Subject: Soccer robot for our training league

Hello,

We run robot soccer courses for university and school teams and need our own omni-wheel soccer robot, with a kicker and a dribbler. Teams write the software; the robot has to survive them. We expect to take 40 a year.

It plays indoors on carpet with a golf ball, 43 mm and 46 g. It should reach 1.8 m/s in any direction, accelerate at 3 m/s² forward and sideways, kick the ball at 5 m/s or more every ten seconds, and keep the ball while reversing. Seen from above, it may never cover more than a fifth of the ball's area. A half lasts ten minutes, after which students change the battery without tools. They must not be able to touch anything dangerous while they do it.

Each robot travels in a case compartment, so everything, wheels included, must fit a 265 mm circle and a height of 170 mm. Please stay under 4 kg. We play by our own size rules, not the official league's.

Commands come by radio. Our overhead camera reads five coloured round markers on top: one of 47.5 mm, two of 39 mm and two of 34 mm.

Robots collide. Allow 200 N from another robot against the outer face of a wheel, 350 N from an arriving ball, and 200 N from a hand leaning on the top.

We aim at a build cost of about 1,900 euros each, with no more than 2,000 euros of tooling for the whole robot. The builder is a general prototype and small-series firm: machining, sheet metal, welding, printing in several plastics, and small rubber mouldings. Its usual suppliers cover castings, plastic moulding, extrusions, gears, springs, plating and electronics.

Regards,
Course equipment manager

The designer's answer:

**What the match asks of the machine**

1. **Load cases.** I size the drives for the full 4 kg: 3 m/s² needs 12 N at the floor. A 46 g ball at 6 m/s carries 0.28 N s; a half-sine blow of 0.67 ms then peaks at 650 N on the kicker. The collision, pass and hand loads come from the brief.

**Four wheels inside 265 mm**

2. **Four wheels, not three.** Their axles lie 60° and 135° from straight ahead, which leaves the front open for the ball. Sideways, the weaker direction, four wheels give 2.41 times one wheel's force: 12 / 2.41 × 0.0545 m = 0.27 N m each. Three equally spaced wheels give 1.5 times sideways without turning the robot, and need 0.44 N m, more than the 0.4 N m peak.

3. **One row of rollers.** Eight barrelled rollers put the wheel on a 109 mm circle. The wheels sweep a 238 mm circle. A second row would add 23.5 mm outward and bring that to about 280 mm. The price is a 1.3 mm drop between rollers.

4. **Motors upright.** A flat 30 W motor with its 8:1 gearhead is 36 mm long and 43 mm across. Laid along the axles, the motors would meet 28 mm from the centre. With 31 mm of axle bearings outside them, the wheels would sweep about 270 mm, with no room for a kicker. So each motor stands on a carrier and drives its axle through stock mitre gears, module 1.25 with 25 teeth.

5. **Torque and speed.** The motor's 55 mN m × 8, less losses, gives the 0.4 N m peak. At 350 rpm the rim runs at 2.0 m/s.

**A wheel that takes a collision**

6. **Axle and bearings.** 200 N at the edge of the hub's face, 47.5 mm out, makes 9.5 N m. Two bearings 25 mm apart each take 380 N; the gearhead takes none of it. At the 10 mm seat the axle sees 32 × 9,500 / (π × 10³) = 97 MPa, so 7075, which yields near 500 MPa, serves. The axle's 57 mm flange drives the hub through eight M2 screws, which also release the wheel for service.

7. **Carrier foot.** A blow high on the wheel acts 69 mm above the plate: 13.8 N m. The two M3 screws sit 5 mm from the foot's inner edge and take 1.4 kN each, about 275 MPa on a 5 mm² stress area. A countersunk screw of class 8.8 bears 0.8 × 640 = 512 MPa.

8. **Hub.** Body and cover are milled from acetal and meet on top of the roller pins, so closing the cover holds all eight. A stock ball bearing centres the cover on the axle's nose. It never turns there; a plain ring would do, and is a saving to consider.

**Kicking and holding a golf ball**

9. **Solenoid kicker.** The moving parts weigh 81 g and need about 5.4 m/s, or 1.2 J. Over the 11.5 mm run-up that is 103 N on average. A spring could store this, but needs a winding motor and a latch that releases under full load. The coil needs neither. It is fed from 1,800 µF at 200 V (36 J) and should peak near 150 N. The rear coil holder is slit, or its ring would be a shorted turn. The front one stays closed, and what that costs the kick is to be tested. A boot runs under the dribbler and strikes at the ball's middle.

10. **Dribbler.** A waisted silicone roller, 54 mm long, spins at about 10,200 rpm. Its 0.011 N m gives 1.4 N at the 8 mm waist radius, against the ball's 0.45 N weight. A 350 N pass bends its 8 mm 7075 shaft to 350 × 60 / 4 = 5,250 N mm, or 104 MPa, about a fifth of its yield strength.

11. **Swinging frame.** Two cheeks hang from a pivot and swing back 4° into preloaded polyurethane blocks. Hardened pins end the swing both ways. The ball is covered 12% at rest and 19% swung back, so a longer swing would soon break the rule.

**Stacking everything under the lid**

12. **Height.** Motors end at 112 mm, the deck lies at 114, the battery ends at 141 and the lid at 165. The kick capacitor hangs through the deck between the four motors, with 1.5 mm to the nearest. A plain 3 mm lid could bend 5 mm or more under a hand and press on the lithium cells. So ribs 14 mm deep and 3 mm thick cross under it every 32 mm, and end 6 mm above the battery's straps. The two that meet in the middle, with their strips of lid, have 2,400 mm⁴ each. Were they to carry the 200 N alone, they would bend 100 × 175³ / (48 × 1,500 × 2,400) = 3.1 mm, at 22 MPa.

13. **High voltage.** The kicker board hangs face down between deck and main board, which cover its live parts from below and above. A finger could still reach in from the side through the 16.5 mm between them, so a clear polycarbonate skirt stands on the deck, close round the kicker board. It leaves a 1 mm slit under the main board, and two windows that the plugs fill. The capacitor stands 2 mm out behind the board, too near the battery for a wall between them, so its sleeved can fills a notch in the skirt's foot. The store's charge lamp stays in view, and the front motors' air slots in the deck stay open outside it. Switching off dumps the store: 1,500 Ω × 1,800 µF × ln(200/60) = 3.3 s to 60 V.

14. **Cables.** One eight-core lead per motor rises past the deck to the edge of the main board. Each lead ends in a keyed plug, and no other plug fits the coil's socket. No wire runs to the shell, so it lifts off freely.

**How each family is made at 40 a year**

The tooling limit rules out die castings and injection moulds.

- Milled 6061: base plate, coil holders, cheeks, bridge, pivot posts. Inside corners take cutter radii; the plate's pockets have 4.5 mm.
- Milled 7075: carriers and boot.
- Milled acetal: hubs and covers.
- Turned: wheel axles, dribbler shaft and kick rod (7075), drive shafts and plunger (free-cutting steel), gear spacers, bobbin, PA6 roller cores, stainless pivot axle and idler stud.
- Moulded in two small tools: rubber tyres on their cores, which have a waist to key them, and the silicone roller on its shaft.
- Powder-printed PA12: shell and gear guard. The shell's windows, bosses, ribs and disc recesses need no tool.
- Laser-cut: acrylic discs, and the 5052 deck with one bent tab for the switch.
- Hobbed: two brass gears and an acetal idler, which lets them run dry.
- Sawn and tapped: hexagon deck posts. Cut from EPDM sheet: the battery mat. Cut and folded from 0.8 mm polycarbonate sheet: the skirt, its ends bonded at the back.
- Coiled: the return spring. Etched and reflowed: two boards.
- Bought: motors, mitre gears, bearings, bushes, capacitor, battery, switch, plugs and fasteners.

**Order of assembly**

1. Build the rollers, lay them in the hubs, close the covers and snap in the centring bearings.
2. Press the front bearing on each axle and add the spacer. Screw the motor to the carrier, hold the mitre gear inside and push the axle through. Fit the bearing screws through the flange's windows, then the tail bearing and the gear's set screw.
3. Screw the kicker to the base plate.
4. Stand each drive shaft, with its foot bearing, in the plate and lower the drive over it. Screw the carrier down, and only then lock the shaft to the gearhead, so the bearing's shoulder sets the mesh.
5. Add the dribbler, deck posts, deck with battery, kicker board, skirt, main board and leads. The skirt goes on after the kicker board, as its notch is open only below.
6. Screw on the wheels and lower the shell onto its three steel pins, where magnets hold it.

For service, the shell lifts off by hand. The battery is held by hook-and-loop straps.

**Check against the brief**

- 1.8 m/s in any direction: met, 2.0 m/s in the slowest. By the motor's data, 1.8 m/s at the running torque takes 0.024 × 264 + 1.15 × 2.1 = 8.8 V of the pack's 11.1 V.
- 3 m/s²: met on torque at 4 kg, 4.4 sideways and 5.8 forward; grip on carpet to be tested.
- Kick of 5 m/s: to be tested; estimate 6 m/s, moving about a tenth with the capacitor's tolerance.
- Kick every ten seconds: to be tested; estimated recharge 3 s. The coil's 1.5² × 1.5 = 3.4 W makes 2 kJ in ten minutes, or 112 K in its 47 g of copper if none escaped. How much does escape must be worked out before release, as the bobbin is acetal.
- Keeping the ball in reverse: to be tested.
- A fifth of the ball: met for a held ball, 12%, and 19% swung fully back. A hard pass that also squashes the roller by 0.3 mm would reach the limit, and with 4 mm of silicone that is likely. This stays open: the 5.5 mm stop holes must be drawn smaller, for a shorter swing, and then tested.
- Ten minutes: met, 2.2 Ah / 8 A = 16 minutes.
- Battery change without tools: met; magnets hold the shell, hook-and-loop straps the battery, and its plug pulls out by hand.
- Nothing dangerous to touch: met for the high voltage, not yet for the kicker. The store needs its 3.3 s, but deck, main board and skirt shut its live parts in on every side. The widest gap, round the capacitor in the deck, is (34 - 30) / 2 = 2 mm, too narrow for a finger. But if the main switch is left on, a finger in the mouth breaks the beam and frees the kick. A contact that cuts the drives as the shell lifts isn't in the model yet and must be added.
- 265 mm circle: met, 238 mm. Height 170 mm: met, 165 mm.
- 4 kg: to be weighed. The parts add up to 3.54 kg, and the mass budget of 3.6 kg leaves 60 g for the leads and the boards' small parts.
- Radio and five markers: provided, the markers at 47.5, twice 39 and twice 34 mm.
- 200 N on a wheel: to be tested. The axle's seat and the carrier screws hold by the sums above; the acetal hub and the axle's flange are unproven.
- 350 N pass: to be tested. The roller shaft holds by the sum above; blocks and stop pins are unproven.
- 200 N on the lid: to be tested. By the sum above the ribs bend 3.1 mm, which leaves 2.9 mm to the battery's straps.
- Cost and tooling: not costed. Stock drives, printed shell and only two moulds serve them, but both need quotes before release.

Other trade-offs: the wheels stand outside the official league's 180 mm circle. The side windows are open to carpet fluff, which can reach the mitre gears; covers round the carriers aren't in the model yet and must be drawn. A kick without a ball loads the plunger's buffer and the small return ring hard, so the robot must fire only with the ball in the light beam. Teams write the software, so a lock circuit on the main board holds back the kick signal while the beam is unbroken. The boot also breaks the beam on its way back, so a second signal is refused for half a second. A dead emitter looks like a ball to the lock, so the beam is to be tried before each match. The wheel drivers' pin assignment must be checked against the data sheet before boards are ordered.

design.py (build123d, millimetres) builds the pieces and their assembly, and ends with product, the parts list, where each made piece names the folder of its shop programs. Its other words: bodies: what moves as one, the first standing still; joins: how the copies of a body hold; joints: a tree, each at 0 in the pose drawn; stops: copies that meet at the end of a range; couples: gears, screws, belts and cables; rolls: how it runs on the floor; springs: their two ends; cables: drawn only; order: each copy with the way it comes from, and how far; show: about six seconds of the product at work; along: threaded on before the wire is fixed; bends: pressed aside as the other moves; in_place: wound, tied or threaded where it sits; yearly: how many are made in a year; spec: the ratings, loads, sizes and flows of such a product; drives: what moves each axis; tools: tool points with their payload. Part 1 of 3:

FILE: design.py
"""Four-wheel omnidirectional soccer robot with kicker and dribbler."""

import math

from build123d import *


# ---- Layout. The robot's own frame has x to its right and y forward.
HEADING = 45  # turn of that frame on the floor
BODY_R = 90
TOP_Z = 165
PLATE_Z, PLATE_T = 23, 10
PLATE_TOP = PLATE_Z + PLATE_T
FRONT_ANGLE, REAR_ANGLE = 60, 135  # wheel axes, from straight ahead
FRONT_FLAT, REAR_FLAT = 78.5, 76.5
FRONT_SETBACK = 2  # the front axles lie behind the middles of their flats
FRONT_WINDOW, REAR_WINDOW = (68, 97), (80, 100)  # width, height of the top edge
STATIONS = {  # direction, flat, window, sideways shift of the axle, turn of the wheel
    "front left": (90 + FRONT_ANGLE, FRONT_FLAT, FRONT_WINDOW, FRONT_SETBACK, 12.5),
    "rear left": (90 + REAR_ANGLE, REAR_FLAT, REAR_WINDOW, 0, 16.5),
    "rear right": (90 - REAR_ANGLE, REAR_FLAT, REAR_WINDOW, 0, 7),
    "front right": (90 - FRONT_ANGLE, FRONT_FLAT, FRONT_WINDOW, -FRONT_SETBACK, 26),
}
LEAD = 0.4  # lead-in chamfer of seats and shaft ends

# ---- Standard parts. Screws in metal threads go in with medium thread locker.
PITCH = {2: 0.4, 2.5: 0.45, 3: 0.5, 4: 0.7, 6: 1}
CLEARANCE = {2: 2.4, 3: 3.4, 4: 4.5}
CAP_HEAD = {2: (3.8, 1.5), 3: (5.5, 2.5)}  # ISO 4762: head, key
BUTTON_HEAD = {3: (5.7, 1.65, 2), 4: (7.6, 2.2, 2.5)}  # ISO 7380: head, height, key
HEAD_FLANGE = (9.4, 0.8)  # of an ISO 7380-2 M4
SUNK_HEAD, SUNK_KEY = 2.24, {3: 2, 4: 2.5}  # ISO 10642: head in diameters, key
NUT_AF, NUT_H, NUT_COLLAR = 5.5, 2.4, (5.2, 4.4, 1.6)  # ISO 10511 M3; the collar holds its nylon ring
BEARINGS = {  # bore, outside, width, inner ring
    6900: (10, 22, 6, 13.8), 688: (8, 16, 5, 10.6), 686: (6, 13, 5, 8.2), 695: (5, 13, 4, 7.6), 684: (4, 9, 4, 5.6)}
AXLE_D, AXLE_SEAT, AXLE_BEARING_W, _ = BEARINGS[6900]
TAIL_D, TAIL_OUTSIDE, TAIL_BEARING_W, _ = BEARINGS[688]
FOOT_D, FOOT_OUTSIDE, FOOT_BEARING_W, _ = BEARINGS[686]
JOURNAL_D, JOURNAL_OUTSIDE, JOURNAL_BEARING_W, _ = BEARINGS[695]
STUD_D, IDLER_OUTSIDE, IDLER_BEARING_W, _ = BEARINGS[684]
K5, SLIP = 0.004, 0.02  # a ring that turns is tight on its shaft; a ring that stands, or a gear, slides on
MAGNET_D, MAGNET_T = 6, 3
DOWEL_D, DOWEL_L, DOWEL_PRESS, DOWEL_SLIP = 3, 10, 2.97, 3.04

# ---- Shell
SHELL_WALL, LID_T = 2.5, 3
RIB_H, RIB_T, RIB_PITCH = 14, 3, 32  # they keep a leaning hand's lid off the battery
DISC_T, DISC_PLAY = 1, 0.25
TEAM_DISC_D, TEAM_DISC_BACK = 47.5, 3.5
FRONT_DISC_D, FRONT_DISC_R = 39, 51.5
REAR_DISC_D, REAR_DISC_R = 34, 52.5
MOUTH_W, MOUTH_Y, MOUTH_TOP = 90, 64, 66  # opening for the ball
GAP_ANGLES = (-6, 186, 270)  # middles of the three short arcs
SHELL_BOSS_R, SHELL_BOSS_D, SHELL_BOSS_H, SHELL_SOCKET = 83.5, 10, 9, 6.5
SHELL_PIN_D, SHELL_PIN_L, SHELL_PIN_PRESS = 6, 14, 5.97  # steel pins in the plate locate the shell, and magnets hold it on them
FINGER_WINDOW = (26, 18)  # over the main switch

# ---- Wheel
WHEEL_R, WHEEL_OUT = 54.5, 19  # radius; from the flat to the mid-plane
ROLLERS = 8
SPOKE_ANGLE = 180 / ROLLERS
ROLLER_R, ROLLER_L = 11.75, 19
ROLLER_CIRCLE = WHEEL_R - ROLLER_R
CORE_D, CORE_WAIST, CORE_RIM = 14, 12, 3
PIN_D, PIN_L, PIN_SLOT = 3, 28, 3.05
BUSH_BORE, BUSH_D, BUSH_L, BUSH_FLANGE, BUSH_T = PIN_D + 0.05, 4.5, 5, 7.5, 0.75  # the notch's walls keep the flanges in
BUSH_OVERSIZE = 0.05  # plain bushes are sold this much over their H7 seats
HUB_R, HUB_T, HUB_CHAMFER = 48.5, 20.5, 1
COVER_T = 2  # the cover's rim; the seam lies this far under the face
SPLIT = (HUB_T + PIN_D) / 2  # the two halves meet on top of the pins
LIP_R, HUB_BORE = 46.7, 46
SPIGOT_R, WHEEL_SEAT = LIP_R - 0.05, AXLE_SEAT - 0.1  # the cover slips in; the bearing stays tight in warm acetal
RING_GROOVE_D, RING_GROOVE_W, RING_GROOVE_EDGE = 20.8, 0.8, 1.05  # snap-ring groove of a 6900 N
BEAD_D, BEAD_W, BEAD_UNDERCUT = 21.4, 0.6, 1.15  # a bead in the seat snaps into that groove
COVER_WEB, COVER_BOSS = 2.5, 28
NOTCH_W, NOTCH_FLOOR, NOTCH_RISE = 21, 30, 0.8
NOTCH_CORNER = 1.6  # the cutter's radius
RIM_SCREW_R, RIM_SCREW_SINK, RIM_COUNTERBORE = 40, 3.3, 6.2
NUT_POCKET = (8, 5.6, 6)  # length, width, depth
FLANGE_SCREW_R, FLANGE_SCREW_SINK, FLANGE_COUNTERBORE = 26.5, 0.5, 4
FLANGE_D, FLANGE_T = 57, 3
FLANGE_WINDOW, FLANGE_WINDOW_ANGLE = (15.5, 10.2), 110  # the bearing's screws go in through these

# ---- Wheel drive. Sizes along an axle or shaft count from the apex of the mitre gears.
CARRIER_W, CARRIER_FACE, CARRIER_TOP = 53, 38.5, 21.5  # its face lies flush with the flat
HUB_BACK = CARRIER_FACE + WHEEL_OUT - HUB_T / 2
CARRIER_FOOT = PLATE_TOP - WHEEL_R
CARRIER_WALL, CARRIER_WEB, CARRIER_PIER, CARRIER_ROOF = 10, 3, 32, 4
CARRIER_TAIL, CARRIER_TAIL_W, CARRIER_SHOULDER = 20, 18, 2  # the roof narrows toward the centre
CARRIER_SCREW_Y, CARRIER_SCREW_DEPTH = 11, 7.5
HANGER_IN, HANGER_OUT, HANGER_W = 5.4, 11, 21  # holds the axle's second bearing, 25 behind the first
SEAT_SHOULDER_D = 19
BEARING_SCREW_R, BEARING_SCREW_ANGLE, BEARING_SCREW_SINK, BEARING_COUNTERBORE = 14.7, 35, 2.3, 10  # two heads keep the outer ring in
BEARING_SCREW_L, SEAT_DEPTH = 8, BEARING_SCREW_SINK + AXLE_BEARING_W
SEAT_FLOOR = CARRIER_FACE - SEAT_DEPTH
MITRE_MODULE, MITRE_TEETH, MITRE_FACE, MITRE_BACKLASH = 1.25, 25, 5, 0.12
MITRE_FRONT, MITRE_RIM, MITRE_BACK, MITRE_HUB, MITRE_SCREW = 13.2, 17.3, 23, 18, 20.2
FLAT_DEPTH, FLAT_L = 0.3, 5  # under each set screw
AXLE_NECK, COLLAR_D, COLLAR_L = 12, 14.5, 2.25
TAIL_END = (HANGER_IN + HANGER_OUT - TAIL_BEARING_W) / 2
NOSE_RECESS, NOSE_KEY, NOSE_KEY_DEPTH = 2, 3, 3
NOSE_END = HUB_BACK + HUB_T - NOSE_RECESS
SPACER_D = 13
SHAFT_TOP, SHAFT_SOCKET, SHAFT_SCREWS = 18.5, 11, (10.5, 15)
SHAFT_CLOCK = 6 * 360 / MITRE_TEETH  # the socket's screws face along the flat, where a key reaches them
SHAFT_FLAT_L = 4
SHAFT_COLLAR_D, SHAFT_COLLAR_L, SHAFT_STEP_D, SHAFT_STEP_L = 12, 1.5, 7.6, 0.5
FOOT_TOP = -MITRE_BACK - SHAFT_COLLAR_L - SHAFT_STEP_L
GEARHEAD_D, GEARHEAD_L, MOTOR_D, MOTOR_L = 38, 19, 43, 17
PILOT_D, PILOT_L, MOTOR_SCREW_R = 22, 2, 15.5  # gearhead face: four M3 on a 31 circle
PILOT_DEPTH, ROOF_HOLE = PILOT_L + 0.5, AXLE_D + 0.8
OUTPUT_D, OUTPUT_L, OUTPUT_FLAT = 6, 13, 0.5
OUTLET_Z, OUTLET_R = 28, 24.5  # where the motor's lead leaves it

# ---- Base plate
FLOOR_T, RIM_W, POCKET_CORNER = 3, 11, 4.5  # pockets
FOOT_BOSS_D, FOOT_SHOULDER_D = 19, 11
FOOT_BOSS_TOP = WHEEL_R + FOOT_TOP - PLATE_Z
LAND_Y, POST_LAND_R = 39.5, 6.5  # full thickness under the dribbler and the posts

# ---- Deck, boards and battery
DECK_Z, DECK_T, DECK_INSET, DECK_FRONT = 114, 1.5, 5, 71
DECK_TOP = DECK_Z + DECK_T
POST_AF, POST_R, POST_THREAD_DEPTH = 7, 73, 11.5
TAB_W, TAB_Y, TAB_DROP, BEND_R = 31, 80, 24, 1.5
SWITCH_Z = 101
LEAD_NOTCH = (52, 4)  # its inside corner
DECK_OPENING = 34  # the capacitor hangs through; elsewhere the deck, the main board and the skirt shut the 200 V parts in
TIE_W, TIE_T, TIE_HEAD = 2.5, 1, (4.5, 4, 3.5)
MOTOR_LEAD_D, DECK_TIE, TIE_WEB, TIE_SLOT = 3.5, (62, -12), 4, (4, 2)  # the rear motors' leads are tied under the deck
BEAM_LEAD_D, POST_TIE_Z = 1.2, 96  # the beam's leads are tied to the pivot posts
BOARD_T, BOARD_BACK, BOARD_CORNER, BOARD_HOLE = 1.6, -13, 2, 3.2
MAIN_W, MAIN_FRONT, MAIN_STANDOFF, MAIN_HOLES = 94, 66, 18, ((32, -9), (43, 54))
MAIN_EAR = (53, 2.5)  # front corner of the ear for the battery socket
KICKER_W, KICKER_FRONT, KICKER_STANDOFF, KICKER_HOLES = 74, 62, 10, ((23, -9), (32.5, 58.5))
SKIRT_T, SKIRT_GAP, SKIRT_SLIT = 0.8, 0.3, 1  # round the kicker board; the slit under the main board clears its solder
SKIRT_NOTCH = 16  # the capacitor stands out behind the board here
KICKER_NOTCH = (27, -4)  # inside corner of the notches round the main board's rear standoffs
STANDOFF_D = 4.2
MAIN_TOP = DECK_Z + MAIN_STANDOFF + BOARD_T
KICKER_FACE = DECK_Z + KICKER_STANDOFF  # this board hangs face down
CAPACITOR_D, CAPACITOR_L = 30, 60
TERMINALS = {  # pitch, distance behind the mouth, hole
    "XT30": (5, 13.1, 1.9), "XT30F": (5, 14.1, 1.9), "VH2": (3.96, 14.95, 1.7), "capacitor": (10, 0, 2)}
IGBT_AT, IGBT_TAB, IGBT_HOLE = (-21, 36.5), 19.86, 3.6  # a TO-247 lies flat on the kicker board: its middle leg, and the hole of its tab
BATTERY, BATTERY_Y = (105, 34, 24), -33
MAT = (104, 32, 1.5)  # under the battery
STRAP_X, STRAP_W, STRAP_T = 42, 10, 1
PLUGS = {  # socket: width, depth along the plug, height; how far the plug stands out. Plain blocks with a key
    "XH8": (22.4, 7, 6, 3), "XH5": (14.9, 7, 6, 3), "XH3": (9.9, 7, 6, 3), "XH2": (7.4, 7, 6, 3),
    "VH2": (7.9, 11, 8.5, 4), "XT30": (10, 9, 5.2, 6), "XT30F": (10, 10, 5.2, 6)}
PLUG_GRIP = 0.04  # a plug is this much wider than its socket
MAIN_SOCKETS = {  # series, middle of the mouth, the way it faces
    "front left": ("XH8", -MAIN_W / 2, 38, 180), "rear left": ("XH8", -MAIN_W / 2, 14, 180),
    "rear right": ("XH8", MAIN_W / 2, 14, 0), "front right": ("XH8", MAIN_W / 2, 38, 0),
    "battery": ("XT30", MAIN_EAR[0], -5, 0), "switch": ("VH2", 17, MAIN_FRONT, 90), "dribbler": ("XH2", 28, MAIN_FRONT, 90),
    "link": ("XH5", -19.5, MAIN_FRONT, 90), "beam": ("XH3", -33.5, MAIN_FRONT, 90)}
KICKER_SOCKETS = {"link": ("XH5", -19.5, KICKER_FRONT, 90), "coil": ("XT30F", 20.5, KICKER_FRONT, 90)}  # no other plug fits the coil's socket

# ---- Main switch, a stock rocker switch
SWITCH_L = 21  # rim length, in front of the panel
SWITCH_W = 15  # rim width
SWITCH_RIM = 2  # rim thickness
SWITCH_CUT_L = 19.2  # cut-out length
SWITCH_CUT_W = 13  # cut-out width
SWITCH_PANEL_MIN = 0.8  # thinnest panel
SWITCH_PANEL_MAX = 2.5  # thickest panel
SWITCH_DEPTH = 12.5  # body depth behind the panel's front, without the tabs
SWITCH_TILT = 10  # tilt of the rocker to either side
SWITCH_TAB_W = 4.8  # width of the push-on tabs
SWITCH_TAB_L = 7.5  # length of the tabs
SWITCH_TABS = [[0, 0], [7, 0]]  # tabs' places, x and y

# ---- Kicker. After 11.5 mm of run-up the boot sends the ball off at about 6 m/s; without a ball the buffer takes 1.5 J.
KICK_Z, STROKE = 39, 20
COIL_BACK, BOBBIN_L, BOBBIN_CHEEK, BOBBIN_CORE, BOBBIN_D = -6, 31.5, 2, 14.4, 25
COIL_D, COIL_LEAD_D, COIL_LEAD_X, COIL_LEAD_AT = 24, 2, 2.5, 24  # the leads leave so far along the winding
HOLDER_W, HOLDER_T, HOLDER_TOP, HOLDER_BORE, HOLDER_SCREW_X = 30, 8, 12, 16, 11.5
HOLDER_THREAD = 8.5
HOLDER_SLIT = 3  # opens the rear holder's ring, which would be a shorted turn beside the coil
HOLDER_CUP = 2  # depth of the bobbin's seat in the front holder, and of the buffer's in the rear one
HOLDER_FOOT = PLATE_Z + FLOOR_T - KICK_Z
HOLDER_YS = (COIL_BACK - HOLDER_T, COIL_BACK + BOBBIN_L + 0.5)  # back faces; the bobbin ends on its spigot, not on its cheek
BOBBIN_ENDS = tuple(y + HOLDER_CUP - COIL_BACK for y in HOLDER_YS)
PLUNGER_GUIDE, ROD_GUIDE = 12, 10
GUIDE_D, GUIDE_L, GUIDE_FLANGE, GUIDE_T = 12, 5, 18, 1  # flanged bush of the rod; it leaves the plunger 4 mm past the stroke
PLUNGER_D, ROD_D = PLUNGER_GUIDE - 0.15, ROD_GUIDE - 0.08  # the winding closes the plunger's guide a little
PLUNGER_FRONT, PLUNGER_L, PLUNGER_COLLAR_D, PLUNGER_COLLAR_L = 6, 55, 18, 2
PLUNGER_KEY, PLUNGER_KEY_DEPTH = 5, 4  # it is tightened on the rod with 5 N m
ROD_PILOT_D, ROD_PILOT_L = 9, 8  # the pilot carries the kick's bending, and is drawn onto the floor of the plunger's socket
ROD_THREAD, ROD_TIP, ROD_RELIEF, ROD_NECK, PLUNGER_THREAD = 6, 9, 1.5, 4.6, 10.5
ROD_BACK = PLUNGER_FRONT - ROD_PILOT_L
ROD_SOCKET, ROD_PRESS, ROD_SCREW_DEPTH = 8, 0.04, 9.5  # the boot is pressed on; its screw only keeps it there
REST_CORD = 3  # of the ring that catches the boot on its way back
BOOT_BACK = HOLDER_YS[1] + HOLDER_T + GUIDE_T + REST_CORD
BOOT_W, BOOT_HEAD_L, BOOT_TOP, BOOT_SOLE, BOOT_LEG_H, BOOT_L, BOOT_FILLET = 16, 12, 8, -24, 7, 38.5, 3  # the leg passes under the roller
TOE_W, TOE_L, TOE_FLARE = 36, 3, 7
BOOT_SLOT, BOOT_SLOT_BACK = BOOT_W + 0.3, BOOT_BACK - 6.5
SPRING_WIRE, SPRING_D, SPRING_COILS, SPRING_FREE = 0.9, 14.4, 9, 48  # 4 N at rest and 10 N at full stroke
SPRING_BACK, SPRING_FRONT = PLUNGER_FRONT - PLUNGER_L + PLUNGER_COLLAR_L, HOLDER_YS[0] + HOLDER_CUP
SPRING_L = SPRING_FRONT - SPRING_BACK
BUFFER_D, BUFFER_BORE, BUFFER_L = 18, 15, SPRING_L - STROKE  # round the spring; it stops the plunger's collar within 3.5 mm
BUFFER_SEAT = BUFFER_D + 0.1

# ---- Dribbler. Its frame hangs from a pivot, and a pass swings it back into two damping blocks.
# Places on a cheek count forward and up from that pivot.
PIVOT_Y, PIVOT_Z, ROCK = 67, 78, 4  # the roller gives 3.3 mm; the robot's outline then covers 19% of the ball, and 12% at rest
DRIBBLER_AT, BEAM_AT = (15, -46), (23, -56.5)
CONTACT = 21  # the roller meets a 43 mm ball so far above its equator, too low to wedge it on the carpet
CHEEK_X, CHEEK_T, CHEEK_CORNER, CHEEK_BEVEL, CHEEK_WINDOW = 28, 5.5, 3, 1, 16  # a ball 15 off the middle still meets the roller first
CHEEK_OUT, CHEEK_HEEL = CHEEK_X + CHEEK_T, 6
CHEEK_OUTLINE = ((-18, -38), (-9, -42.5), (CHEEK_HEEL, -42.5), (CHEEK_HEEL, -59.5), (26, -59.5), (26, -50), (18.5, -32), (18.5, -17),
                 (11, -11), (11, -2), (3, 6.5), (-5, 6.5), (-18, -22))
DAMPER_PRELOAD = 0.5
DAMPER = (5, PIVOT_Y + CHEEK_HEEL - MOUTH_Y + DAMPER_PRELOAD, 9)  # width, free length, height; between the mouth's back and a cheek's heel
STOP_R, STOP_ANGLE, STOP_HOLE = 36, -112, 5.5  # a pin in each cheek runs in a hole of its post, which ends the swing both ways
BRIDGE_AT, BRIDGE_SECTION, BRIDGE_DOWELS, BRIDGE_THREAD = (14, -26.5), (6, 18), 12, 7.5
PIVOT_D, PIVOT_FIT, PIVOT_SEAT_DEPTH, PIVOT_THREAD = 6, 6.05, 2.5, 8  # a ground bar from cheek to cheek
PIVOT_BUSH_D, PIVOT_BUSH_FLANGE, PIVOT_BUSH_T, PIVOT_PLAY = 8, 12, 1, 0.2
PIVOT_POST_T, PIVOT_POST_W, PIVOT_POST_CORNER = 7, 10, 3.5  # the posts curve round the motor, and go on up to carry the deck
PIVOT_POST_FOOT, PIVOT_POST_TOP = PLATE_TOP - PIVOT_Z, DECK_Z - PIVOT_Z
PIVOT_POST_OUTLINE = ((-22, PIVOT_POST_FOOT), (-5, PIVOT_POST_FOOT), (-5, -18), (6.5, -12), (6.5, 4), (PIVOT_POST_W / 2, 9),
                      (PIVOT_POST_W / 2, PIVOT_POST_TOP), (-PIVOT_POST_W / 2, PIVOT_POST_TOP), (-PIVOT_POST_W / 2, 12), (-22, -8))
PIVOT_POST_HOLLOW, PIVOT_POST_SCREWS, PIVOT_POST_THREAD = 25, (-18.5, -8.5), 7.5
DRIBBLER_D, DRIBBLER_WAIST, DRIBBLER_WAIST_L, DRIBBLER_L = 18, 16, 44, 54
DRIBBLER_CORE, DRIBBLER_STEP, DRIBBLER_FLOAT, JOURNAL_SHOULDER_D = 8, 6.5, 0.15, 10.5
SPUR_MODULE, ROLLER_TEETH, IDLER_TEETH, MOTOR_TEETH, SPUR_BACKLASH = 0.6, 22, 28, 30, 0.06
MESH = 121  # the three gears lie in this line from the roller
SPUR_X, SPUR_FACE, SPUR_HUB_D, SPUR_HUB_L = CHEEK_OUT + 0.5, 4, 10, 4.5
SPUR_END = SPUR_X + SPUR_FACE + SPUR_HUB_L
SPUR_FLAT, SPUR_SCREW = 0.4, 2.5
IDLER_SEAT, IDLER_LIP, IDLER_LIP_D, STUD_COLLAR, STUD_PRESS = IDLER_OUTSIDE - 0.08, 0.8, 7.5, 5.4, STUD_D - 0.02
GUARD_WALL, GUARD_GAP, GUARD_LUG, GUARD_SCREW_R, GUARD_SCREW_ANGLES = 1.2, 0.6, (7, 2), 15, (195, 50)  # a lug at the idler, and one at the motor
DC_MOTOR_D, DC_MOTOR_L, DC_PILOT, DC_SHAFT_D, DC_SCREW_R, DC_SCREW_SINK = 22, 34, (10, 1), 3, 8.5, 2.5
DC_COUNTERBORE = 4.2
LED_D, LED_HOLE = 3, 3.1

UP = (Align.CENTER, Align.CENTER, Align.MIN)
DOWN = (Align.CENTER, Align.CENTER, Align.MAX)


# ---- Sketches and features that several pieces share

def polar(radius, angle):
    return radius * math.cos(math.radians(angle)), radius * math.sin(math.radians(angle))


def beyond(point, distance, angle):
    return tuple(a + b for a, b in zip(point, polar(distance, angle)))


def both_sides(*points):
    return [(side * x, y) for x, y in points for side in (-1, 1)]


def station(name):
    """The foot of a drive's upright shaft in the robot's frame; x runs outward along the axle."""
    angle, flat, _, shift, _ = STATIONS[name]
    return Rot(0, 0, angle) * Pos(flat - CARRIER_FACE, shift)


def at_stations(*points):
    return [tuple((station(name) * Pos(*point)).position)[:2] for name in STATIONS for point in points]


POSTS = [polar(POST_R, angle) for angle in GAP_ANGLES]
SHELL_PINS = [polar(SHELL_BOSS_R, angle) for angle in GAP_ANGLES]
CARRIER_DOWEL = (CARRIER_FACE - CARRIER_WALL / 2, 0)
CARRIER_SCREWS = [(CARRIER_DOWEL[0], side * CARRIER_SCREW_Y) for side in (-1, 1)]
MOTOR_SCREWS = [polar(MOTOR_SCREW_R, 90 * k) for k in range(4)]
BEARING_SCREWS = [polar(BEARING_SCREW_R, BEARING_SCREW_ANGLE + 180 * k) for k in range(2)]
RIM_SCREWS = [polar(RIM_SCREW_R, (2 * k + 1) * SPOKE_ANGLE) for k in range(ROLLERS)]
FLANGE_SCREWS = [polar(FLANGE_SCREW_R, (2 * k + 0.5) * SPOKE_ANGLE) for k in range(ROLLERS)]
HOLDER_SCREWS = both_sides(*[(HOLDER_SCREW_X, y + HOLDER_T / 2) for y in HOLDER_YS])
PIVOT_POST_X = CHEEK_X - PIVOT_PLAY - PIVOT_BUSH_T - PIVOT_POST_T / 2
PIVOT_POSTS = both_sides((PIVOT_POST_X, PIVOT_Y))
PIVOT_FOOT_SCREWS = both_sides(*[(PIVOT_POST_X, PIVOT_Y + along) for along in PIVOT_POST_SCREWS])
DAMPERS = both_sides((CHEEK_X + CHEEK_T / 2, MOUTH_Y))
STOP_PIN_AT, STOP_HOLE_AT = polar(STOP_R, STOP_ANGLE), polar(STOP_R, STOP_ANGLE - ROCK / 2)
BRIDGE_PINS = [beyond(BRIDGE_AT, BRIDGE_DOWELS / 2, angle) for angle in (-90, 90)]
IDLER_AT = beyond(DRIBBLER_AT, SPUR_MODULE * (ROLLER_TEETH + IDLER_TEETH) / 2, MESH)
DRIBBLER_MOTOR_AT = beyond(IDLER_AT, SPUR_MODULE * (IDLER_TEETH + MOTOR_TEETH) / 2, MESH)
DC_SCREWS = [beyond(DRIBBLER_MOTOR_AT, DC_SCREW_R, 120 * k) for k in range(3)]
GUARD_SCREWS = [beyond(gear, GUARD_SCREW_R, angle) for gear, angle in zip((IDLER_AT, DRIBBLER_MOTOR_AT), GUARD_SCREW_ANGLES)]
DISCS = {"team": (TEAM_DISC_D, (0, -TEAM_DISC_BACK)),
         "front right": (FRONT_DISC_D, polar(FRONT_DISC_R, 45)), "front left": (FRONT_DISC_D, polar(FRONT_DISC_R, 135)),
         "rear left": (REAR_DISC_D, polar(REAR_DISC_R, 225)), "rear right": (REAR_DISC_D, polar(REAR_DISC_R, 315))}


def half_section(*points):
    """A turned outline through (radius, z) points."""
    with BuildSketch(Plane.XZ) as section:
        Polygon(*points, align=None)
    return section.sketch


def body_outline(inset=0):
    """The circle with a flat at each wheel."""
    with BuildSketch() as outline:
        Circle(BODY_R - inset)
        for angle, flat, *_ in STATIONS.values():
            with Locations(Rot(0, 0, angle) * Pos(flat - inset, 0)):
                Rectangle(BODY_R, 2 * BODY_R, align=(Align.MIN, Align.CENTER), mode=Mode.SUBTRACT)
    return outline.sketch


def bore(d, depth):
    """A flat-bottomed hole, down from the present locations."""
    Cylinder(d / 2, depth, align=DOWN, mode=Mode.SUBTRACT)


def seat(d, depth, lead=LEAD):
    """A bore with a lead-in."""
    bore(d, depth)
    Cone(d / 2, d / 2 + lead, lead, align=DOWN, mode=Mode.SUBTRACT)


def tapped(d, depth):
    """A blind thread; its core hole runs three pitches deeper."""
    bore(d, depth)
    bore(d - PITCH[d], depth + 3 * PITCH[d])


def countersunk(d, depth):
    bore(CLEARANCE[d], depth)
    Cone(d / 2, SUNK_HEAD * d / 2, (SUNK_HEAD - 1) * d / 2, align=DOWN, mode=Mode.SUBTRACT)


def hexagon_socket(across, z, depth):
    with BuildSketch(Plane.XY.offset(z)) as socket:
        RegularPolygon(across / 2, 6, major_radius=False)
    extrude(socket.sketch, -depth, mode=Mode.SUBTRACT)


def set_screw_flat(d, z, depth=FLAT_DEPTH, length=FLAT_L):
    """A flat on the +x side of a shaft."""
    with Locations((d / 2 - depth, 0, z)):
        Box(d, d, length, align=(Align.MIN, Align.CENTER, Align.CENTER), mode=Mode.SUBTRACT)


def from_below(*points, z=0):
    return Locations(*[Pos(x, y, z) * Rot(180, 0, 0) for x, y in points])


def from_above(*points, z):
    return Locations(*[(x, y, z) for x, y in points])


def from_side(x, z):
    """On a face that looks along +x."""
    return Locations(Pos(x, 0, z) * Rot(0, 90, 0))


def flank(module, teeth, backlash):
    """Radius and half the tooth's angle at four points up a 20 degree involute flank."""
    pitch, pressure = module * teeth / 2, math.radians(20)
    base = pitch * math.cos(pressure)
    involute = lambda angle: math.tan(angle) - angle
    half = lambda r: (math.pi * module / 2 - backlash) / (2 * pitch) + involute(pressure) - involute(math.acos(min(base / r, 1)))
    root = pitch - 1.25 * module
    return [(r, half(r)) for r in (root, max(base, root + module / 4), pitch, pitch + module)]


# ---- Chassis

def make_shell():
    height = TOP_Z - PLATE_TOP
    with BuildPart() as shell:
        extrude(body_outline(), height)
        extrude(body_outline(SHELL_WALL), height - LID_T, mode=Mode.SUBTRACT)
        for angle, flat, (width, top), *_ in STATIONS.values():
            with Locations(Rot(0, 0, angle) * Pos(flat, 0)):
                Box(4 * SHELL_WALL, width, top - PLATE_TOP, align=UP, mode=Mode.SUBTRACT)
        with Locations((0, BODY_R, 0)):  # mouth
            Box(MOUTH_W, 2 * (BODY_R - MOUTH_Y), MOUTH_TOP - PLATE_TOP, align=UP, mode=Mode.SUBTRACT)
        with BuildSketch(Plane.XZ.offset(-BODY_R)):  # finger window
            with Locations((0, SWITCH_Z - PLATE_TOP)):
                RectangleRounded(*FINGER_WINDOW, 3)
        extrude(amount=2 * SHELL_WALL, mode=Mode.SUBTRACT)
        with BuildSketch():  # bosses for the magnets
            for angle in GAP_ANGLES:
                with Locations(Rot(0, 0, angle) * Pos(SHELL_BOSS_R, 0)):
                    Circle(SHELL_BOSS_D / 2)
                    Rectangle(BODY_R - SHELL_WALL / 2 - SHELL_BOSS_R, SHELL_BOSS_D, align=(Align.MIN, Align.CENTER))
        extrude(amount=SHELL_BOSS_H)
        with from_below(*SHELL_PINS):
            seat(SHELL_SOCKET, SHELL_PIN_L - PLATE_T + MAGNET_T)
        with BuildSketch(Plane.XY.offset(height - LID_T - RIB_H)):  # ribs under the lid: what is left between square cells
            add(body_outline(SHELL_WALL / 2))
            with GridLocations(RIB_PITCH, RIB_PITCH, 6, 6):
                Rectangle(RIB_PITCH - RIB_T, RIB_PITCH - RIB_T, mode=Mode.SUBTRACT)
        extrude(amount=RIB_H)
        for d, place in DISCS.values():
            with from_above(place, z=height - LID_T):  # the lid keeps its thickness under each disc
                Cylinder(d / 2 + SHELL_WALL, DISC_T, align=DOWN)
            with from_above(place, z=height):
                bore(d + 2 * DISC_PLAY, DISC_T)
    return shell.part


def make_disc(d):
    with BuildPart() as disc:
        Cylinder(d / 2, DISC_T, align=UP)
    return disc.part


def base_pocket():
    """The lightening pocket inside the rim."""
    with BuildSketch() as pocket:
        Circle(BODY_R - RIM_W)
        for angle, flat, *_ in STATIONS.values():
            with Locations(Rot(0, 0, angle) * Pos(flat - RIM_W, 0)):
                Rectangle(BODY_R, 2 * BODY_R, align=(Align.MIN, Align.CENTER), mode=Mode.SUBTRACT)
        with Locations((0, LAND_Y)):
            Rectangle(2 * BODY_R, BODY_R, align=(Align.CENTER, Align.MIN), mode=Mode.SUBTRACT)
        for angle in GAP_ANGLES:
            with Locations(Rot(0, 0, angle) * Pos(POST_R - POST_LAND_R, 0)):
                Rectangle(BODY_R, BODY_R, align=(Align.MIN, Align.CENTER), mode=Mode.SUBTRACT)
        fillet(pocket.vertices(), POCKET_CORNER)
    return pocket.sketch


def make_base_plate():
    with BuildPart() as plate:
        with BuildSketch() as outline:
            add(body_outline())
            with Locations((0, MOUTH_Y)):  # mouth
                Rectangle(MOUTH_W, BODY_R, align=(Align.CENTER, Align.MIN), mode=Mode.SUBTRACT)
            fillet(outline.vertices().filter_by_position(Axis.Y, MOUTH_Y - 1, MOUTH_Y + 1), POCKET_CORNER)
            with Locations((0, BOOT_SLOT_BACK + BODY_R / 2)):  # guides the boot
                RectangleRounded(BOOT_SLOT, BODY_R, POCKET_CORNER, mode=Mode.SUBTRACT)
        extrude(amount=PLATE_T)
        extrude(Pos(0, 0, FLOOR_T) * base_pocket(), PLATE_T, mode=Mode.SUBTRACT)
        with from_above(*at_stations((0, 0)), z=FLOOR_T):
            Cylinder(FOOT_BOSS_D / 2, FOOT_BOSS_TOP - FLOOR_T, align=UP)
        with from_above(*at_stations((0, 0)), z=FOOT_BOSS_TOP):  # seats of the 686 bearings
            seat(FOOT_OUTSIDE, FOOT_BEARING_W)
            bore(FOOT_SHOULDER_D, PLATE_T)
        with from_above(*at_stations(CARRIER_DOWEL), z=PLATE_T):
            bore(DOWEL_PRESS, PLATE_T)
        with from_above(*SHELL_PINS, z=PLATE_T):
            bore(SHELL_PIN_PRESS, PLATE_T)
        with from_below(*at_stations(*CARRIER_SCREWS), *HOLDER_SCREWS, *PIVOT_FOOT_SCREWS):
            countersunk(3, PLATE_T)
        with from_below(*POSTS):
            countersunk(4, PLATE_T)
    return plate.part


def make_post():
    length = DECK_Z - PLATE_TOP
    with BuildPart() as post:
        with BuildSketch():
            RegularPolygon(POST_AF / 2, 6, major_radius=False)
        extrude(amount=length)
        with Locations(Pos(0, 0, length), Rot(180, 0, 0)):
            tapped(4, POST_THREAD_DEPTH)
    return post.part


def deck_outline():
    """The flat part of the deck, with its openings."""
    notch_x, notch_back = LEAD_NOTCH
    with BuildSketch() as deck:
        add(body_outline(DECK_INSET))
        with Locations((0, DECK_FRONT)):
            Rectangle(2 * BODY_R, BODY_R, align=(Align.CENTER, Align.MIN), mode=Mode.SUBTRACT)
        for angle in GAP_ANGLES:  # the shell's bosses pass here
            with Locations(Rot(0, 0, angle) * Pos(SHELL_BOSS_R - SHELL_BOSS_D / 2 - 0.5, 0)):
                Rectangle(BODY_R, BODY_R, align=(Align.MIN, Align.CENTER), mode=Mode.SUBTRACT)
        with Locations(*both_sides((notch_x + BODY_R / 2, notch_back + BODY_R / 2))):  # the motor leads rise here
            Rectangle(BODY_R, BODY_R, mode=Mode.SUBTRACT)
        fillet(deck.vertices(), 2)
        with Locations((0, DECK_FRONT)):  # tongue to the switch tab
            Rectangle(TAB_W, TAB_Y - DECK_T - BEND_R - DECK_FRONT, align=(Align.CENTER, Align.MIN))
        Circle(DECK_OPENING / 2, mode=Mode.SUBTRACT)
        with Locations(*both_sides((43.5, 24))):  # air for the front motors
            SlotOverall(36, 9, rotation=90, mode=Mode.SUBTRACT)
        with Locations((0, BATTERY_Y - 4)):
            SlotOverall(60, 22, mode=Mode.SUBTRACT)
        with Locations(*both_sides(*[(STRAP_X, BATTERY_Y + way * (BATTERY[1] + STRAP_T) / 2) for way in (-1, 1)])):
            SlotOverall(STRAP_W + 3, 2, mode=Mode.SUBTRACT)
        with Locations(*both_sides(DECK_TIE)), GridLocations(TIE_WEB + TIE_SLOT[1], 0, 2, 1):
            SlotOverall(*TIE_SLOT, rotation=90, mode=Mode.SUBTRACT)
        with Locations(*POSTS):
            Circle(CLEARANCE[4] / 2, mode=Mode.SUBTRACT)
        with Locations(*PIVOT_POSTS):
            Circle(CLEARANCE[3] / 2, mode=Mode.SUBTRACT)
        with Locations(*both_sides(*MAIN_HOLES, *KICKER_HOLES)):
            Circle(STANDOFF_D / 2, mode=Mode.SUBTRACT)
    return deck.sketch


def make_deck():
    start = TAB_Y - DECK_T - BEND_R
    with BuildPart() as deck:
        extrude(deck_outline(), DECK_T)
        with BuildSketch(Plane.YZ):  # switch tab, bent down
            with Locations((start, -BEND_R)):
                Circle(BEND_R + DECK_T)
                Circle(BEND_R, mode=Mode.SUBTRACT)
                Rectangle(TAB_DROP, TAB_DROP, align=Align.MIN, mode=Mode.INTERSECT)
            with Locations((TAB_Y, -BEND_R)):
                Rectangle(DECK_T, TAB_DROP - BEND_R, align=Align.MAX)
        extrude(amount=TAB_W / 2, both=True)
        with Locations((0, TAB_Y, SWITCH_Z - DECK_Z)):  # cut-out of a 21 x 15 rocker switch
            Box(SWITCH_CUT_L, 4 * DECK_T, SWITCH_CUT_W, mode=Mode.SUBTRACT)
    return deck.part


# ---- Wheel. Hub and cover both count z from the wheel's back face.

def notches():
    with BuildSketch() as notch:
        with BuildLine():
            corner, out = NOTCH_FLOOR + NOTCH_RISE, WHEEL_R
            Polyline((corner, NOTCH_W / 2), (out, NOTCH_W / 2), (out, -NOTCH_W / 2), (corner, -NOTCH_W / 2))
            ThreePointArc((corner, -NOTCH_W / 2), (NOTCH_FLOOR, 0), (corner, NOTCH_W / 2))
        make_face()
        fillet(notch.vertices().group_by(Axis.X)[0], NOTCH_CORNER)
    with BuildSketch() as ring:
        with PolarLocations(0, ROLLERS):
            add(notch.sketch)
    return ring.sketch


def pin_seat():
    with BuildSketch() as slot:
        with Locations((ROLLER_CIRCLE, 0)):
            SlotCenterToCenter(PIN_L, PIN_SLOT, rotation=90)
    return slot.sketch


def make_hub():
    with BuildPart() as hub:
        Cylinder(HUB_R, HUB_T - COVER_T, align=UP)
        chamfer(hub.edges().sort_by(Axis.Z)[0], HUB_CHAMFER)
        with Locations((0, 0, HUB_T)):  # the lip that is left centres the cover
            bore(2 * LIP_R, HUB_T - SPLIT)
            bore(HUB_BORE, HUB_T)
        extrude(notches(), HUB_T, mode=Mode.SUBTRACT)
        with BuildSketch(Plane.XY.offset(SPLIT)):
            with PolarLocations(0, ROLLERS):
                add(pin_seat())
        extrude(amount=-PIN_D, mode=Mode.SUBTRACT)
        with from_below((0, 0)):
            seat(FLANGE_D, FLANGE_T)
        with BuildSketch():
            with PolarLocations(RIM_SCREW_R, ROLLERS, SPOKE_ANGLE):
                SlotOverall(*NUT_POCKET[:2])
        extrude(amount=NUT_POCKET[2], mode=Mode.SUBTRACT)
        with from_above(*RIM_SCREWS, z=SPLIT):
            bore(CLEARANCE[3], SPLIT)
        with from_above(*FLANGE_SCREWS, z=SPLIT):
            bore(CLEARANCE[2], SPLIT)
    return hub.part


def make_hub_cover():
    with BuildPart() as cover:
        with Locations((0, 0, HUB_T)):
            Cylinder(HUB_R, COVER_T, align=DOWN)
            chamfer(cover.edges().sort_by(Axis.Z)[-1], HUB_CHAMFER)
            Cylinder(SPIGOT_R, HUB_T - SPLIT, align=DOWN)
        with BuildSketch(Plane.XY.offset(SPLIT)):  # lightening ring
            Circle(HUB_BORE / 2)
            Circle(COVER_BOSS / 2, mode=Mode.SUBTRACT)
        extrude(amount=HUB_T - SPLIT - COVER_WEB, mode=Mode.SUBTRACT)
        extrude(notches(), HUB_T, mode=Mode.SUBTRACT)
        with Locations((0, 0, HUB_T)):  # seat of the 6900 N bearing
            seat(WHEEL_SEAT, AXLE_BEARING_W - BEAD_UNDERCUT - BEAD_W, 2 * LEAD)
            bore(BEAD_D, AXLE_BEARING_W)
            bore(SEAT_SHOULDER_D, HUB_T)
        with Locations((0, 0, HUB_T - AXLE_BEARING_W + BEAD_UNDERCUT)):
            bore(WHEEL_SEAT, BEAD_UNDERCUT)
        with from_above(*RIM_SCREWS, z=HUB_T):
            bore(RIM_COUNTERBORE, RIM_SCREW_SINK)
            bore(CLEARANCE[3], HUB_T)
        with from_above(*FLANGE_SCREWS, z=HUB_T):
            bore(FLANGE_COUNTERBORE, FLANGE_SCREW_SINK)
            bore(CLEARANCE[2], HUB_T)
    return cover.part


def core_outline():
    """Half the roller core's outside, from end to end; the waist keys the tyre."""
    end, slope = ROLLER_L / 2, (CORE_D - CORE_WAIST) / 2
    upper = [(CORE_WAIST / 2, end - CORE_RIM - 2 * slope), (CORE_D / 2, end - CORE_RIM), (CORE_D / 2, end)]
    return [(r, -z) for r, z in reversed(upper)] + upper


def make_roller_core():
    with BuildPart() as core:
        revolve(half_section((BUSH_D / 2, -ROLLER_L / 2), *core_outline(), (BUSH_D / 2, ROLLER_L / 2)), Axis.Z)
    return core.part


def make_roller_tyre():
    end = ROLLER_L / 2
    end_r = math.sqrt(WHEEL_R**2 - end**2) - ROLLER_CIRCLE  # the tread lies on the wheel's circle
    with BuildPart() as tyre:
        with BuildSketch(Plane.XZ):
            with BuildLine():
                Polyline((end_r, -end), *core_outline(), (end_r, end))
                ThreePointArc((end_r, end), (ROLLER_R, 0), (end_r, -end))
            make_face()
        revolve(axis=Axis.Z)
    return tyre.part


# ---- Wheel drive

def carrier_roof():
    with BuildSketch() as roof:
        half = [(CARRIER_FACE, CARRIER_W / 2), (CARRIER_SHOULDER, CARRIER_W / 2), (-CARRIER_TAIL, CARRIER_TAIL_W / 2)]
        Polygon(*half, *[(x, -y) for x, y in reversed(half)], align=None)
        fillet(roof.vertices().filter_by_position(Axis.X, -CARRIER_TAIL, CARRIER_SHOULDER), 4)
    return roof.sketch


def make_carrier():
    under = CARRIER_TOP - CARRIER_ROOF
    with BuildPart() as carrier:
        extrude(Pos(0, 0, under) * carrier_roof(), CARRIER_ROOF)
        with BuildSketch(Plane.XY.offset(CARRIER_FOOT)) as wall:
            with Locations((CARRIER_FACE, 0)):
                Rectangle(CARRIER_WEB, CARRIER_W, align=(Align.MAX, Align.CENTER))
                Rectangle(CARRIER_WALL, CARRIER_PIER, align=(Align.MAX, Align.CENTER))
            fillet(wall.vertices().group_by(Axis.X)[1].sort_by(Axis.Y)[1:3], 5.5)
        extrude(amount=under - CARRIER_FOOT)
        with Locations((HANGER_IN, 0, -HANGER_W / 2)):
            Box(HANGER_OUT - HANGER_IN, HANGER_W, under + HANGER_W / 2, align=(Align.MIN, Align.CENTER, Align.MIN))
        with from_side(CARRIER_FACE, 0):  # seat of the 6900 bearing
            seat(AXLE_SEAT, SEAT_DEPTH)
            bore(SEAT_SHOULDER_D, CARRIER_WALL)
        with Locations(Plane.YZ.offset(CARRIER_FACE)), Locations(*BEARING_SCREWS):
            bore(BEARING_COUNTERBORE, BEARING_SCREW_SINK)
            bore(4, CARRIER_WALL)
        with Locations(Pos(HANGER_IN, 0, 0) * Rot(0, -90, 0)):  # the 688 bearing floats here, bored in line with the other seat
            seat(TAIL_OUTSIDE, HANGER_OUT - HANGER_IN)
        with Locations((0, 0, CARRIER_TOP)):
            seat(PILOT_D, PILOT_DEPTH)
            bore(ROOF_HOLE, CARRIER_ROOF)
        with from_below(*MOTOR_SCREWS, z=under):
            countersunk(3, CARRIER_ROOF)
        with from_below(*CARRIER_SCREWS, z=CARRIER_FOOT):
            tapped(3, CARRIER_SCREW_DEPTH)
        with from_below(CARRIER_DOWEL, z=CARRIER_FOOT):
            seat(DOWEL_SLIP, DOWEL_L / 2)
    return carrier.part


def flange_windows():
    with BuildSketch() as windows:
        with PolarLocations(BEARING_SCREW_R, len(BEARING_SCREWS), FLANGE_WINDOW_ANGLE):
            SlotOverall(*FLANGE_WINDOW, rotation=90)
    return windows.sketch


def make_wheel_axle():
    """It turns in two bearings of the carrier and drives the hub by its flange; its nose centres the cover in the wheel's own bearing."""
    step, shoulder, collar, face = TAIL_END + TAIL_BEARING_W, SEAT_FLOOR + AXLE_BEARING_W, HUB_BACK - COLLAR_L, HUB_BACK + FLANGE_T
    rim, tail_r, slip_r, bearing_r = FLANGE_D / 2 - 0.03, (TAIL_D + K5) / 2, (AXLE_D - SLIP) / 2, (AXLE_D + K5) / 2
    with BuildPart() as axle:
        revolve(half_section((0, TAIL_END), (tail_r - LEAD, TAIL_END), (tail_r, TAIL_END + LEAD), (tail_r, step), (slip_r - LEAD, step), (slip_r, step + LEAD),
                             (slip_r, SEAT_FLOOR - 1), (bearing_r, SEAT_FLOOR), (bearing_r, shoulder),
                             (AXLE_NECK / 2, shoulder), (AXLE_NECK / 2, collar), (COLLAR_D / 2, collar), (COLLAR_D / 2, HUB_BACK), (rim, HUB_BACK),
                             (rim, face - LEAD), (rim - LEAD, face), (slip_r, face), (slip_r, NOSE_END - LEAD), (slip_r - LEAD, NOSE_END), (0, NOSE_END)), Axis.Z)
        with from_above(*FLANGE_SCREWS, z=face):
            bore(2, FLANGE_T)
        extrude(Pos(0, 0, HUB_BACK) * flange_windows(), FLANGE_T, mode=Mode.SUBTRACT)
        hexagon_socket(NOSE_KEY, NOSE_END, NOSE_KEY_DEPTH)
        with Locations((0, 0, NOSE_END)):  # room for the broach's chips
            bore(NOSE_KEY, NOSE_KEY_DEPTH + 1)
        set_screw_flat(AXLE_D, MITRE_SCREW)
    return axle.part


def make_gear_spacer():
    with BuildPart() as spacer:
        Cylinder(SPACER_D / 2, SEAT_FLOOR - MITRE_BACK, align=UP)
        Cylinder(AXLE_D / 2 + 0.1, SEAT_FLOOR - MITRE_BACK, align=UP, mode=Mode.SUBTRACT)
    return spacer.part


def make_drive_shaft():
    foot, step, foot_r, r = FOOT_TOP - FOOT_BEARING_W, FOOT_TOP + SHAFT_STEP_L, (FOOT_D + K5) / 2, (AXLE_D - SLIP) / 2
    with BuildPart() as shaft:
        revolve(half_section((0, foot), (foot_r - LEAD, foot), (foot_r, foot + LEAD), (foot_r, FOOT_TOP), (SHAFT_STEP_D / 2, FOOT_TOP),
                             (SHAFT_STEP_D / 2, step), (SHAFT_COLLAR_D / 2, step), (SHAFT_COLLAR_D / 2, -MITRE_BACK), (r, -MITRE_BACK),
                             (r, SHAFT_TOP - LEAD), (r - LEAD, SHAFT_TOP), (0, SHAFT_TOP)), Axis.Z)
        with Locations((0, 0, SHAFT_TOP)):  # socket for the gearhead's 6 mm D-shaft
            seat(OUTPUT_D, SHAFT_SOCKET)
        for z in SHAFT_SCREWS:
            with from_side(AXLE_D / 2, z):
                bore(2, AXLE_D / 2)
        set_screw_flat(AXLE_D, -MITRE_SCREW, length=SHAFT_FLAT_L)
    return shaft.part


def make_mitre_gear():
    """A stock gear with its apex at the origin, its hub toward +z, and a tooth gap and the set screw toward +x."""
    pitch, lean = MITRE_MODULE * MITRE_TEETH / 2, math.sqrt(0.5)
    back_cone = pitch / lean
    inner = 1 - MITRE_FACE / back_cone
    tip = (pitch + MITRE_MODULE * lean, pitch - MITRE_MODULE * lean)
    toe = (inner * tip[0], inner * tip[1])
    with BuildSketch() as gap:  # on the developed back cone
        side = [polar(r, math.degrees(math.pi * lean / MITRE_TEETH - half)) for r, half in flank(MITRE_MODULE, MITRE_TEETH / lean, MITRE_BACKLASH)]
        over = (side[-1][0] + MITRE_MODULE / 2, side[-1][1])
        with BuildLine():
            for way in (1, -1):
                points = [(x, way * y) for x, y in (*side, over)]
                ThreePointArc(points[0], points[2], points[3])
                Line(points[3], points[4])
            Line(side[0], (side[0][0], -side[0][1]))
            Line(over, (over[0], -over[1]))
        make_face()
    sections = [Plane((0, 0, 2 * pitch * k), x_dir=(lean, 0, -lean), z_dir=(lean, 0, lean)) * scale(gap.sketch, k, about=(0, 0, 0)) for k in (inner - 0.08, 1.05)]
    with BuildPart() as cutter:
        loft(sections, ruled=True)
    with BuildPart() as gear:
        revolve(half_section((AXLE_D / 2, MITRE_FRONT), (sum(toe) - MITRE_FRONT, MITRE_FRONT), toe, tip, (2 * pitch - MITRE_RIM, MITRE_RIM),
                             (MITRE_HUB / 2, MITRE_RIM), (MITRE_HUB / 2, MITRE_BACK), (AXLE_D / 2, MITRE_BACK)), Axis.Z)
        with PolarLocations(0, MITRE_TEETH):
            add(cutter.part, mode=Mode.SUBTRACT)
        with from_side(MITRE_HUB / 2, MITRE_SCREW):
            bore(3, MITRE_HUB / 2)
    return gear.part


def make_wheel_motor():
    """Flat brushless motor with its planetary gearhead; the gearhead's face is z = 0."""
    with BuildPart() as case:
        Cylinder(GEARHEAD_D / 2, GEARHEAD_L, align=UP)
        with Locations((0, 0, GEARHEAD_L)):
            Cylinder(MOTOR_D / 2, MOTOR_L, align=UP)
        chamfer(case.edges().sort_by(Axis.Z)[-1], 1.5)
        Cylinder(PILOT_D / 2, PILOT_L, align=DOWN)
        with Locations((OUTLET_R, 0, OUTLET_Z)):
            Box(6, 12, 8, align=(Align.MAX, Align.CENTER, Align.CENTER))
        with from_below((0, 0), z=-PILOT_L):
            bore(OUTPUT_D + 0.05, 10)
        with from_below(*MOTOR_SCREWS):
            bore(3, 6)
    return case.part


def make_wheel_motor_shaft():
    with BuildPart() as shaft:
        with Locations((0, 0, -OUTPUT_L)):
            Cylinder(OUTPUT_D / 2, OUTPUT_L - PILOT_L + 10, align=UP)
        chamfer(shaft.edges().sort_by(Axis.Z)[0], LEAD)
        set_screw_flat(OUTPUT_D, -OUTPUT_L, OUTPUT_FLAT, 20)
    return shaft.part


# ---- Kicker. Its round pieces count z forward.

def make_coil_holder(front):
    with BuildPart() as holder:
        with BuildSketch() as outline:
            with Locations((0, HOLDER_FOOT)):
                Rectangle(HOLDER_W, HOLDER_TOP - HOLDER_FOOT, align=(Align.CENTER, Align.MIN))
            fillet(outline.vertices().group_by(Axis.Y)[-1], 8)
            if not front:
                Rectangle(HOLDER_SLIT, HOLDER_W, align=(Align.CENTER, Align.MIN), mode=Mode.SUBTRACT)
        extrude(amount=HOLDER_T)
        with from_below((0, 0)):
            seat(HOLDER_BORE if front else BUFFER_SEAT, HOLDER_CUP)
        with Locations((0, 0, HOLDER_T)):
            seat(GUIDE_D if front else HOLDER_BORE, HOLDER_T)
        with Locations(*[Pos(x, HOLDER_FOOT, HOLDER_T / 2) * Rot(90, 0, 0) for x in (-HOLDER_SCREW_X, HOLDER_SCREW_X)]):
            tapped(3, HOLDER_THREAD)
    return holder.part

def make_bobbin():
    spigot, (start, end), rim = HOLDER_BORE / 2 - 0.03, BOBBIN_ENDS, BOBBIN_D / 2
    with BuildPart() as bobbin:
        revolve(half_section((0, start), (spigot - LEAD, start), (spigot, start + LEAD), (spigot, 0), (rim, 0), (rim, BOBBIN_CHEEK),
                             (BOBBIN_CORE / 2, BOBBIN_CHEEK), (BOBBIN_CORE / 2, BOBBIN_L - BOBBIN_CHEEK), (rim, BOBBIN_L - BOBBIN_CHEEK),
                             (rim, BOBBIN_L), (spigot, BOBBIN_L), (spigot, end - LEAD), (spigot - LEAD, end), (0, end)), Axis.Z)
        Hole(PLUNGER_GUIDE / 2)
    return bobbin.part


def make_coil():
    with BuildPart() as coil:
        Cylinder(COIL_D / 2, BOBBIN_L - 2 * BOBBIN_CHEEK, align=UP)
        Cylinder(BOBBIN_CORE / 2, BOBBIN_L, align=UP, mode=Mode.SUBTRACT)
    return coil.part


def make_coil_wrap():
    with BuildPart() as wrap:
        add(make_tube(BOBBIN_D, COIL_D, BOBBIN_L - 2 * BOBBIN_CHEEK))
        with Locations(*[Pos(x, BOBBIN_D, COIL_LEAD_AT) * Rot(-90, 0, 0) for x in (-COIL_LEAD_X, COIL_LEAD_X)]):
            bore(COIL_LEAD_D + 0.2, BOBBIN_D)
    return wrap.part


def make_plunger():
    with BuildPart() as plunger:
        Cylinder(PLUNGER_D / 2, PLUNGER_L, align=UP)
        chamfer(plunger.edges().sort_by(Axis.Z)[-1], LEAD)
        Cylinder(PLUNGER_COLLAR_D / 2, PLUNGER_COLLAR_L, align=UP)
        with Locations((0, 0, PLUNGER_L)):
            seat(ROD_PILOT_D, ROD_PILOT_L)
        with Locations((0, 0, PLUNGER_L - ROD_PILOT_L)):
            tapped(ROD_THREAD, PLUNGER_THREAD)
        hexagon_socket(PLUNGER_KEY, PLUNGER_KEY_DEPTH, PLUNGER_KEY_DEPTH)
        with from_below((0, 0)):  # room for the broach's chips
            bore(PLUNGER_KEY, PLUNGER_KEY_DEPTH + 1)
    return plunger.part


def make_kick_rod():
    """z = 0 is the pilot's end face."""
    length, thread, pilot, taper = BOOT_BACK + ROD_SOCKET - ROD_BACK, ROD_THREAD / 2, (ROD_PILOT_D - 0.03) / 2, ROD_PILOT_L + 0.2
    with BuildPart() as rod:
        revolve(half_section((0, -ROD_TIP), (thread - 0.7, -ROD_TIP), (thread, 0.7 - ROD_TIP), (thread, -ROD_RELIEF), (ROD_NECK / 2, -ROD_RELIEF), (ROD_NECK / 2, 0),
                             (pilot - LEAD, 0), (pilot, LEAD), (pilot, taper), (ROD_D / 2, taper + 1),
                             (ROD_D / 2, length - LEAD), (ROD_D / 2 - LEAD, length), (0, length)), Axis.Z)
        with Locations((0, 0, length)):
            tapped(4, ROD_SCREW_DEPTH)
    return rod.part


def make_boot():
    """The rod's axis is x; the origin lies on the boot's back face."""
    instep = BOOT_SOLE + BOOT_LEG_H
    with BuildPart() as boot:
        with BuildSketch(Plane.XY.offset(BOOT_SOLE)) as plan:
            half = [(0, BOOT_W / 2), (BOOT_L - TOE_L - TOE_FLARE, BOOT_W / 2), (BOOT_L - TOE_L, TOE_W / 2), (BOOT_L, TOE_W / 2)]
            Polygon(*[(x, -y) for x, y in half], *reversed(half), align=None)
            fillet(plan.vertices().group_by(Axis.X)[1], 6.5)
        extrude(amount=BOOT_TOP - BOOT_SOLE)
        with Locations((BOOT_HEAD_L, 0, instep)):
            Box(BOOT_L, TOE_W, BOOT_TOP - instep, align=(Align.MIN, Align.CENTER, Align.MIN), mode=Mode.SUBTRACT)
        fillet(boot.edges().sort_by_distance((BOOT_HEAD_L, 0, instep))[0], BOOT_FILLET)
        with Locations(Rot(0, -90, 0)):
            seat(ROD_D - ROD_PRESS, ROD_SOCKET)
        with from_side(BOOT_HEAD_L, 0):
            countersunk(4, BOOT_HEAD_L)
    return boot.part


def make_return_spring():
    with BuildPart() as spring:
        Cylinder(SPRING_D / 2, SPRING_L, align=UP)
        Cylinder(SPRING_D / 2 - SPRING_WIRE, SPRING_L, align=UP, mode=Mode.SUBTRACT)
    return spring.part


# ---- Dribbler. Its pieces count z to the robot's right.

def make_cheek(right):
    """z = 0 is the left face. The right cheek carries the motor and the gears."""
    inner, outer = (Rot(180, 0, 0), Pos(0, 0, CHEEK_T)) if right else (Pos(0, 0, CHEEK_T), Rot(180, 0, 0))
    with BuildPart() as cheek:
        with BuildSketch() as outline:
            Polygon(*CHEEK_OUTLINE, align=None)
            fillet(outline.vertices(), CHEEK_CORNER)
        extrude(amount=CHEEK_T)
        chamfer(cheek.faces().sort_by(Axis.Z)[0 if right else -1].edges(), CHEEK_BEVEL)
        holes = [(JOURNAL_SHOULDER_D, DRIBBLER_AT), (DC_PILOT[0] if right else CHEEK_WINDOW, DRIBBLER_MOTOR_AT), (LED_HOLE, BEAM_AT), (DOWEL_PRESS, STOP_PIN_AT)]
        for d, place in holes:
            with from_above(place, z=CHEEK_T):
                bore(d, CHEEK_T)
        with Locations(*BRIDGE_PINS), Locations(inner):
            seat(DOWEL_SLIP, CHEEK_T)
        with Locations(DRIBBLER_AT), Locations(inner):  # seat of the 695 bearing
            seat(JOURNAL_OUTSIDE, JOURNAL_BEARING_W)
        with Locations(inner):
            seat(PIVOT_FIT, PIVOT_SEAT_DEPTH)
        with Locations((0, 0), BRIDGE_AT), Locations(outer):
            countersunk(3, CHEEK_T)
        if right:
            with from_above(*DC_SCREWS, z=CHEEK_T):
                bore(CLEARANCE[2], CHEEK_T)
                bore(DC_COUNTERBORE, DC_SCREW_SINK)
            with from_above(IDLER_AT, z=CHEEK_T):
                bore(STUD_PRESS, CHEEK_T)
            with from_above(*GUARD_SCREWS, z=CHEEK_T):
                bore(3, CHEEK_T)
    return cheek.part


def make_bridge():
    """Two dowels in each end keep the cheeks in line."""
    with BuildPart() as bridge:
        Box(*BRIDGE_SECTION, 2 * CHEEK_X)
        for end in (Pos(0, 0, CHEEK_X), Pos(0, 0, -CHEEK_X) * Rot(180, 0, 0)):
            with Locations(end):
                tapped(3, BRIDGE_THREAD)
                with GridLocations(0, BRIDGE_DOWELS, 1, 2):
                    bore(DOWEL_PRESS, DOWEL_L / 2 + 1)
    return bridge.part
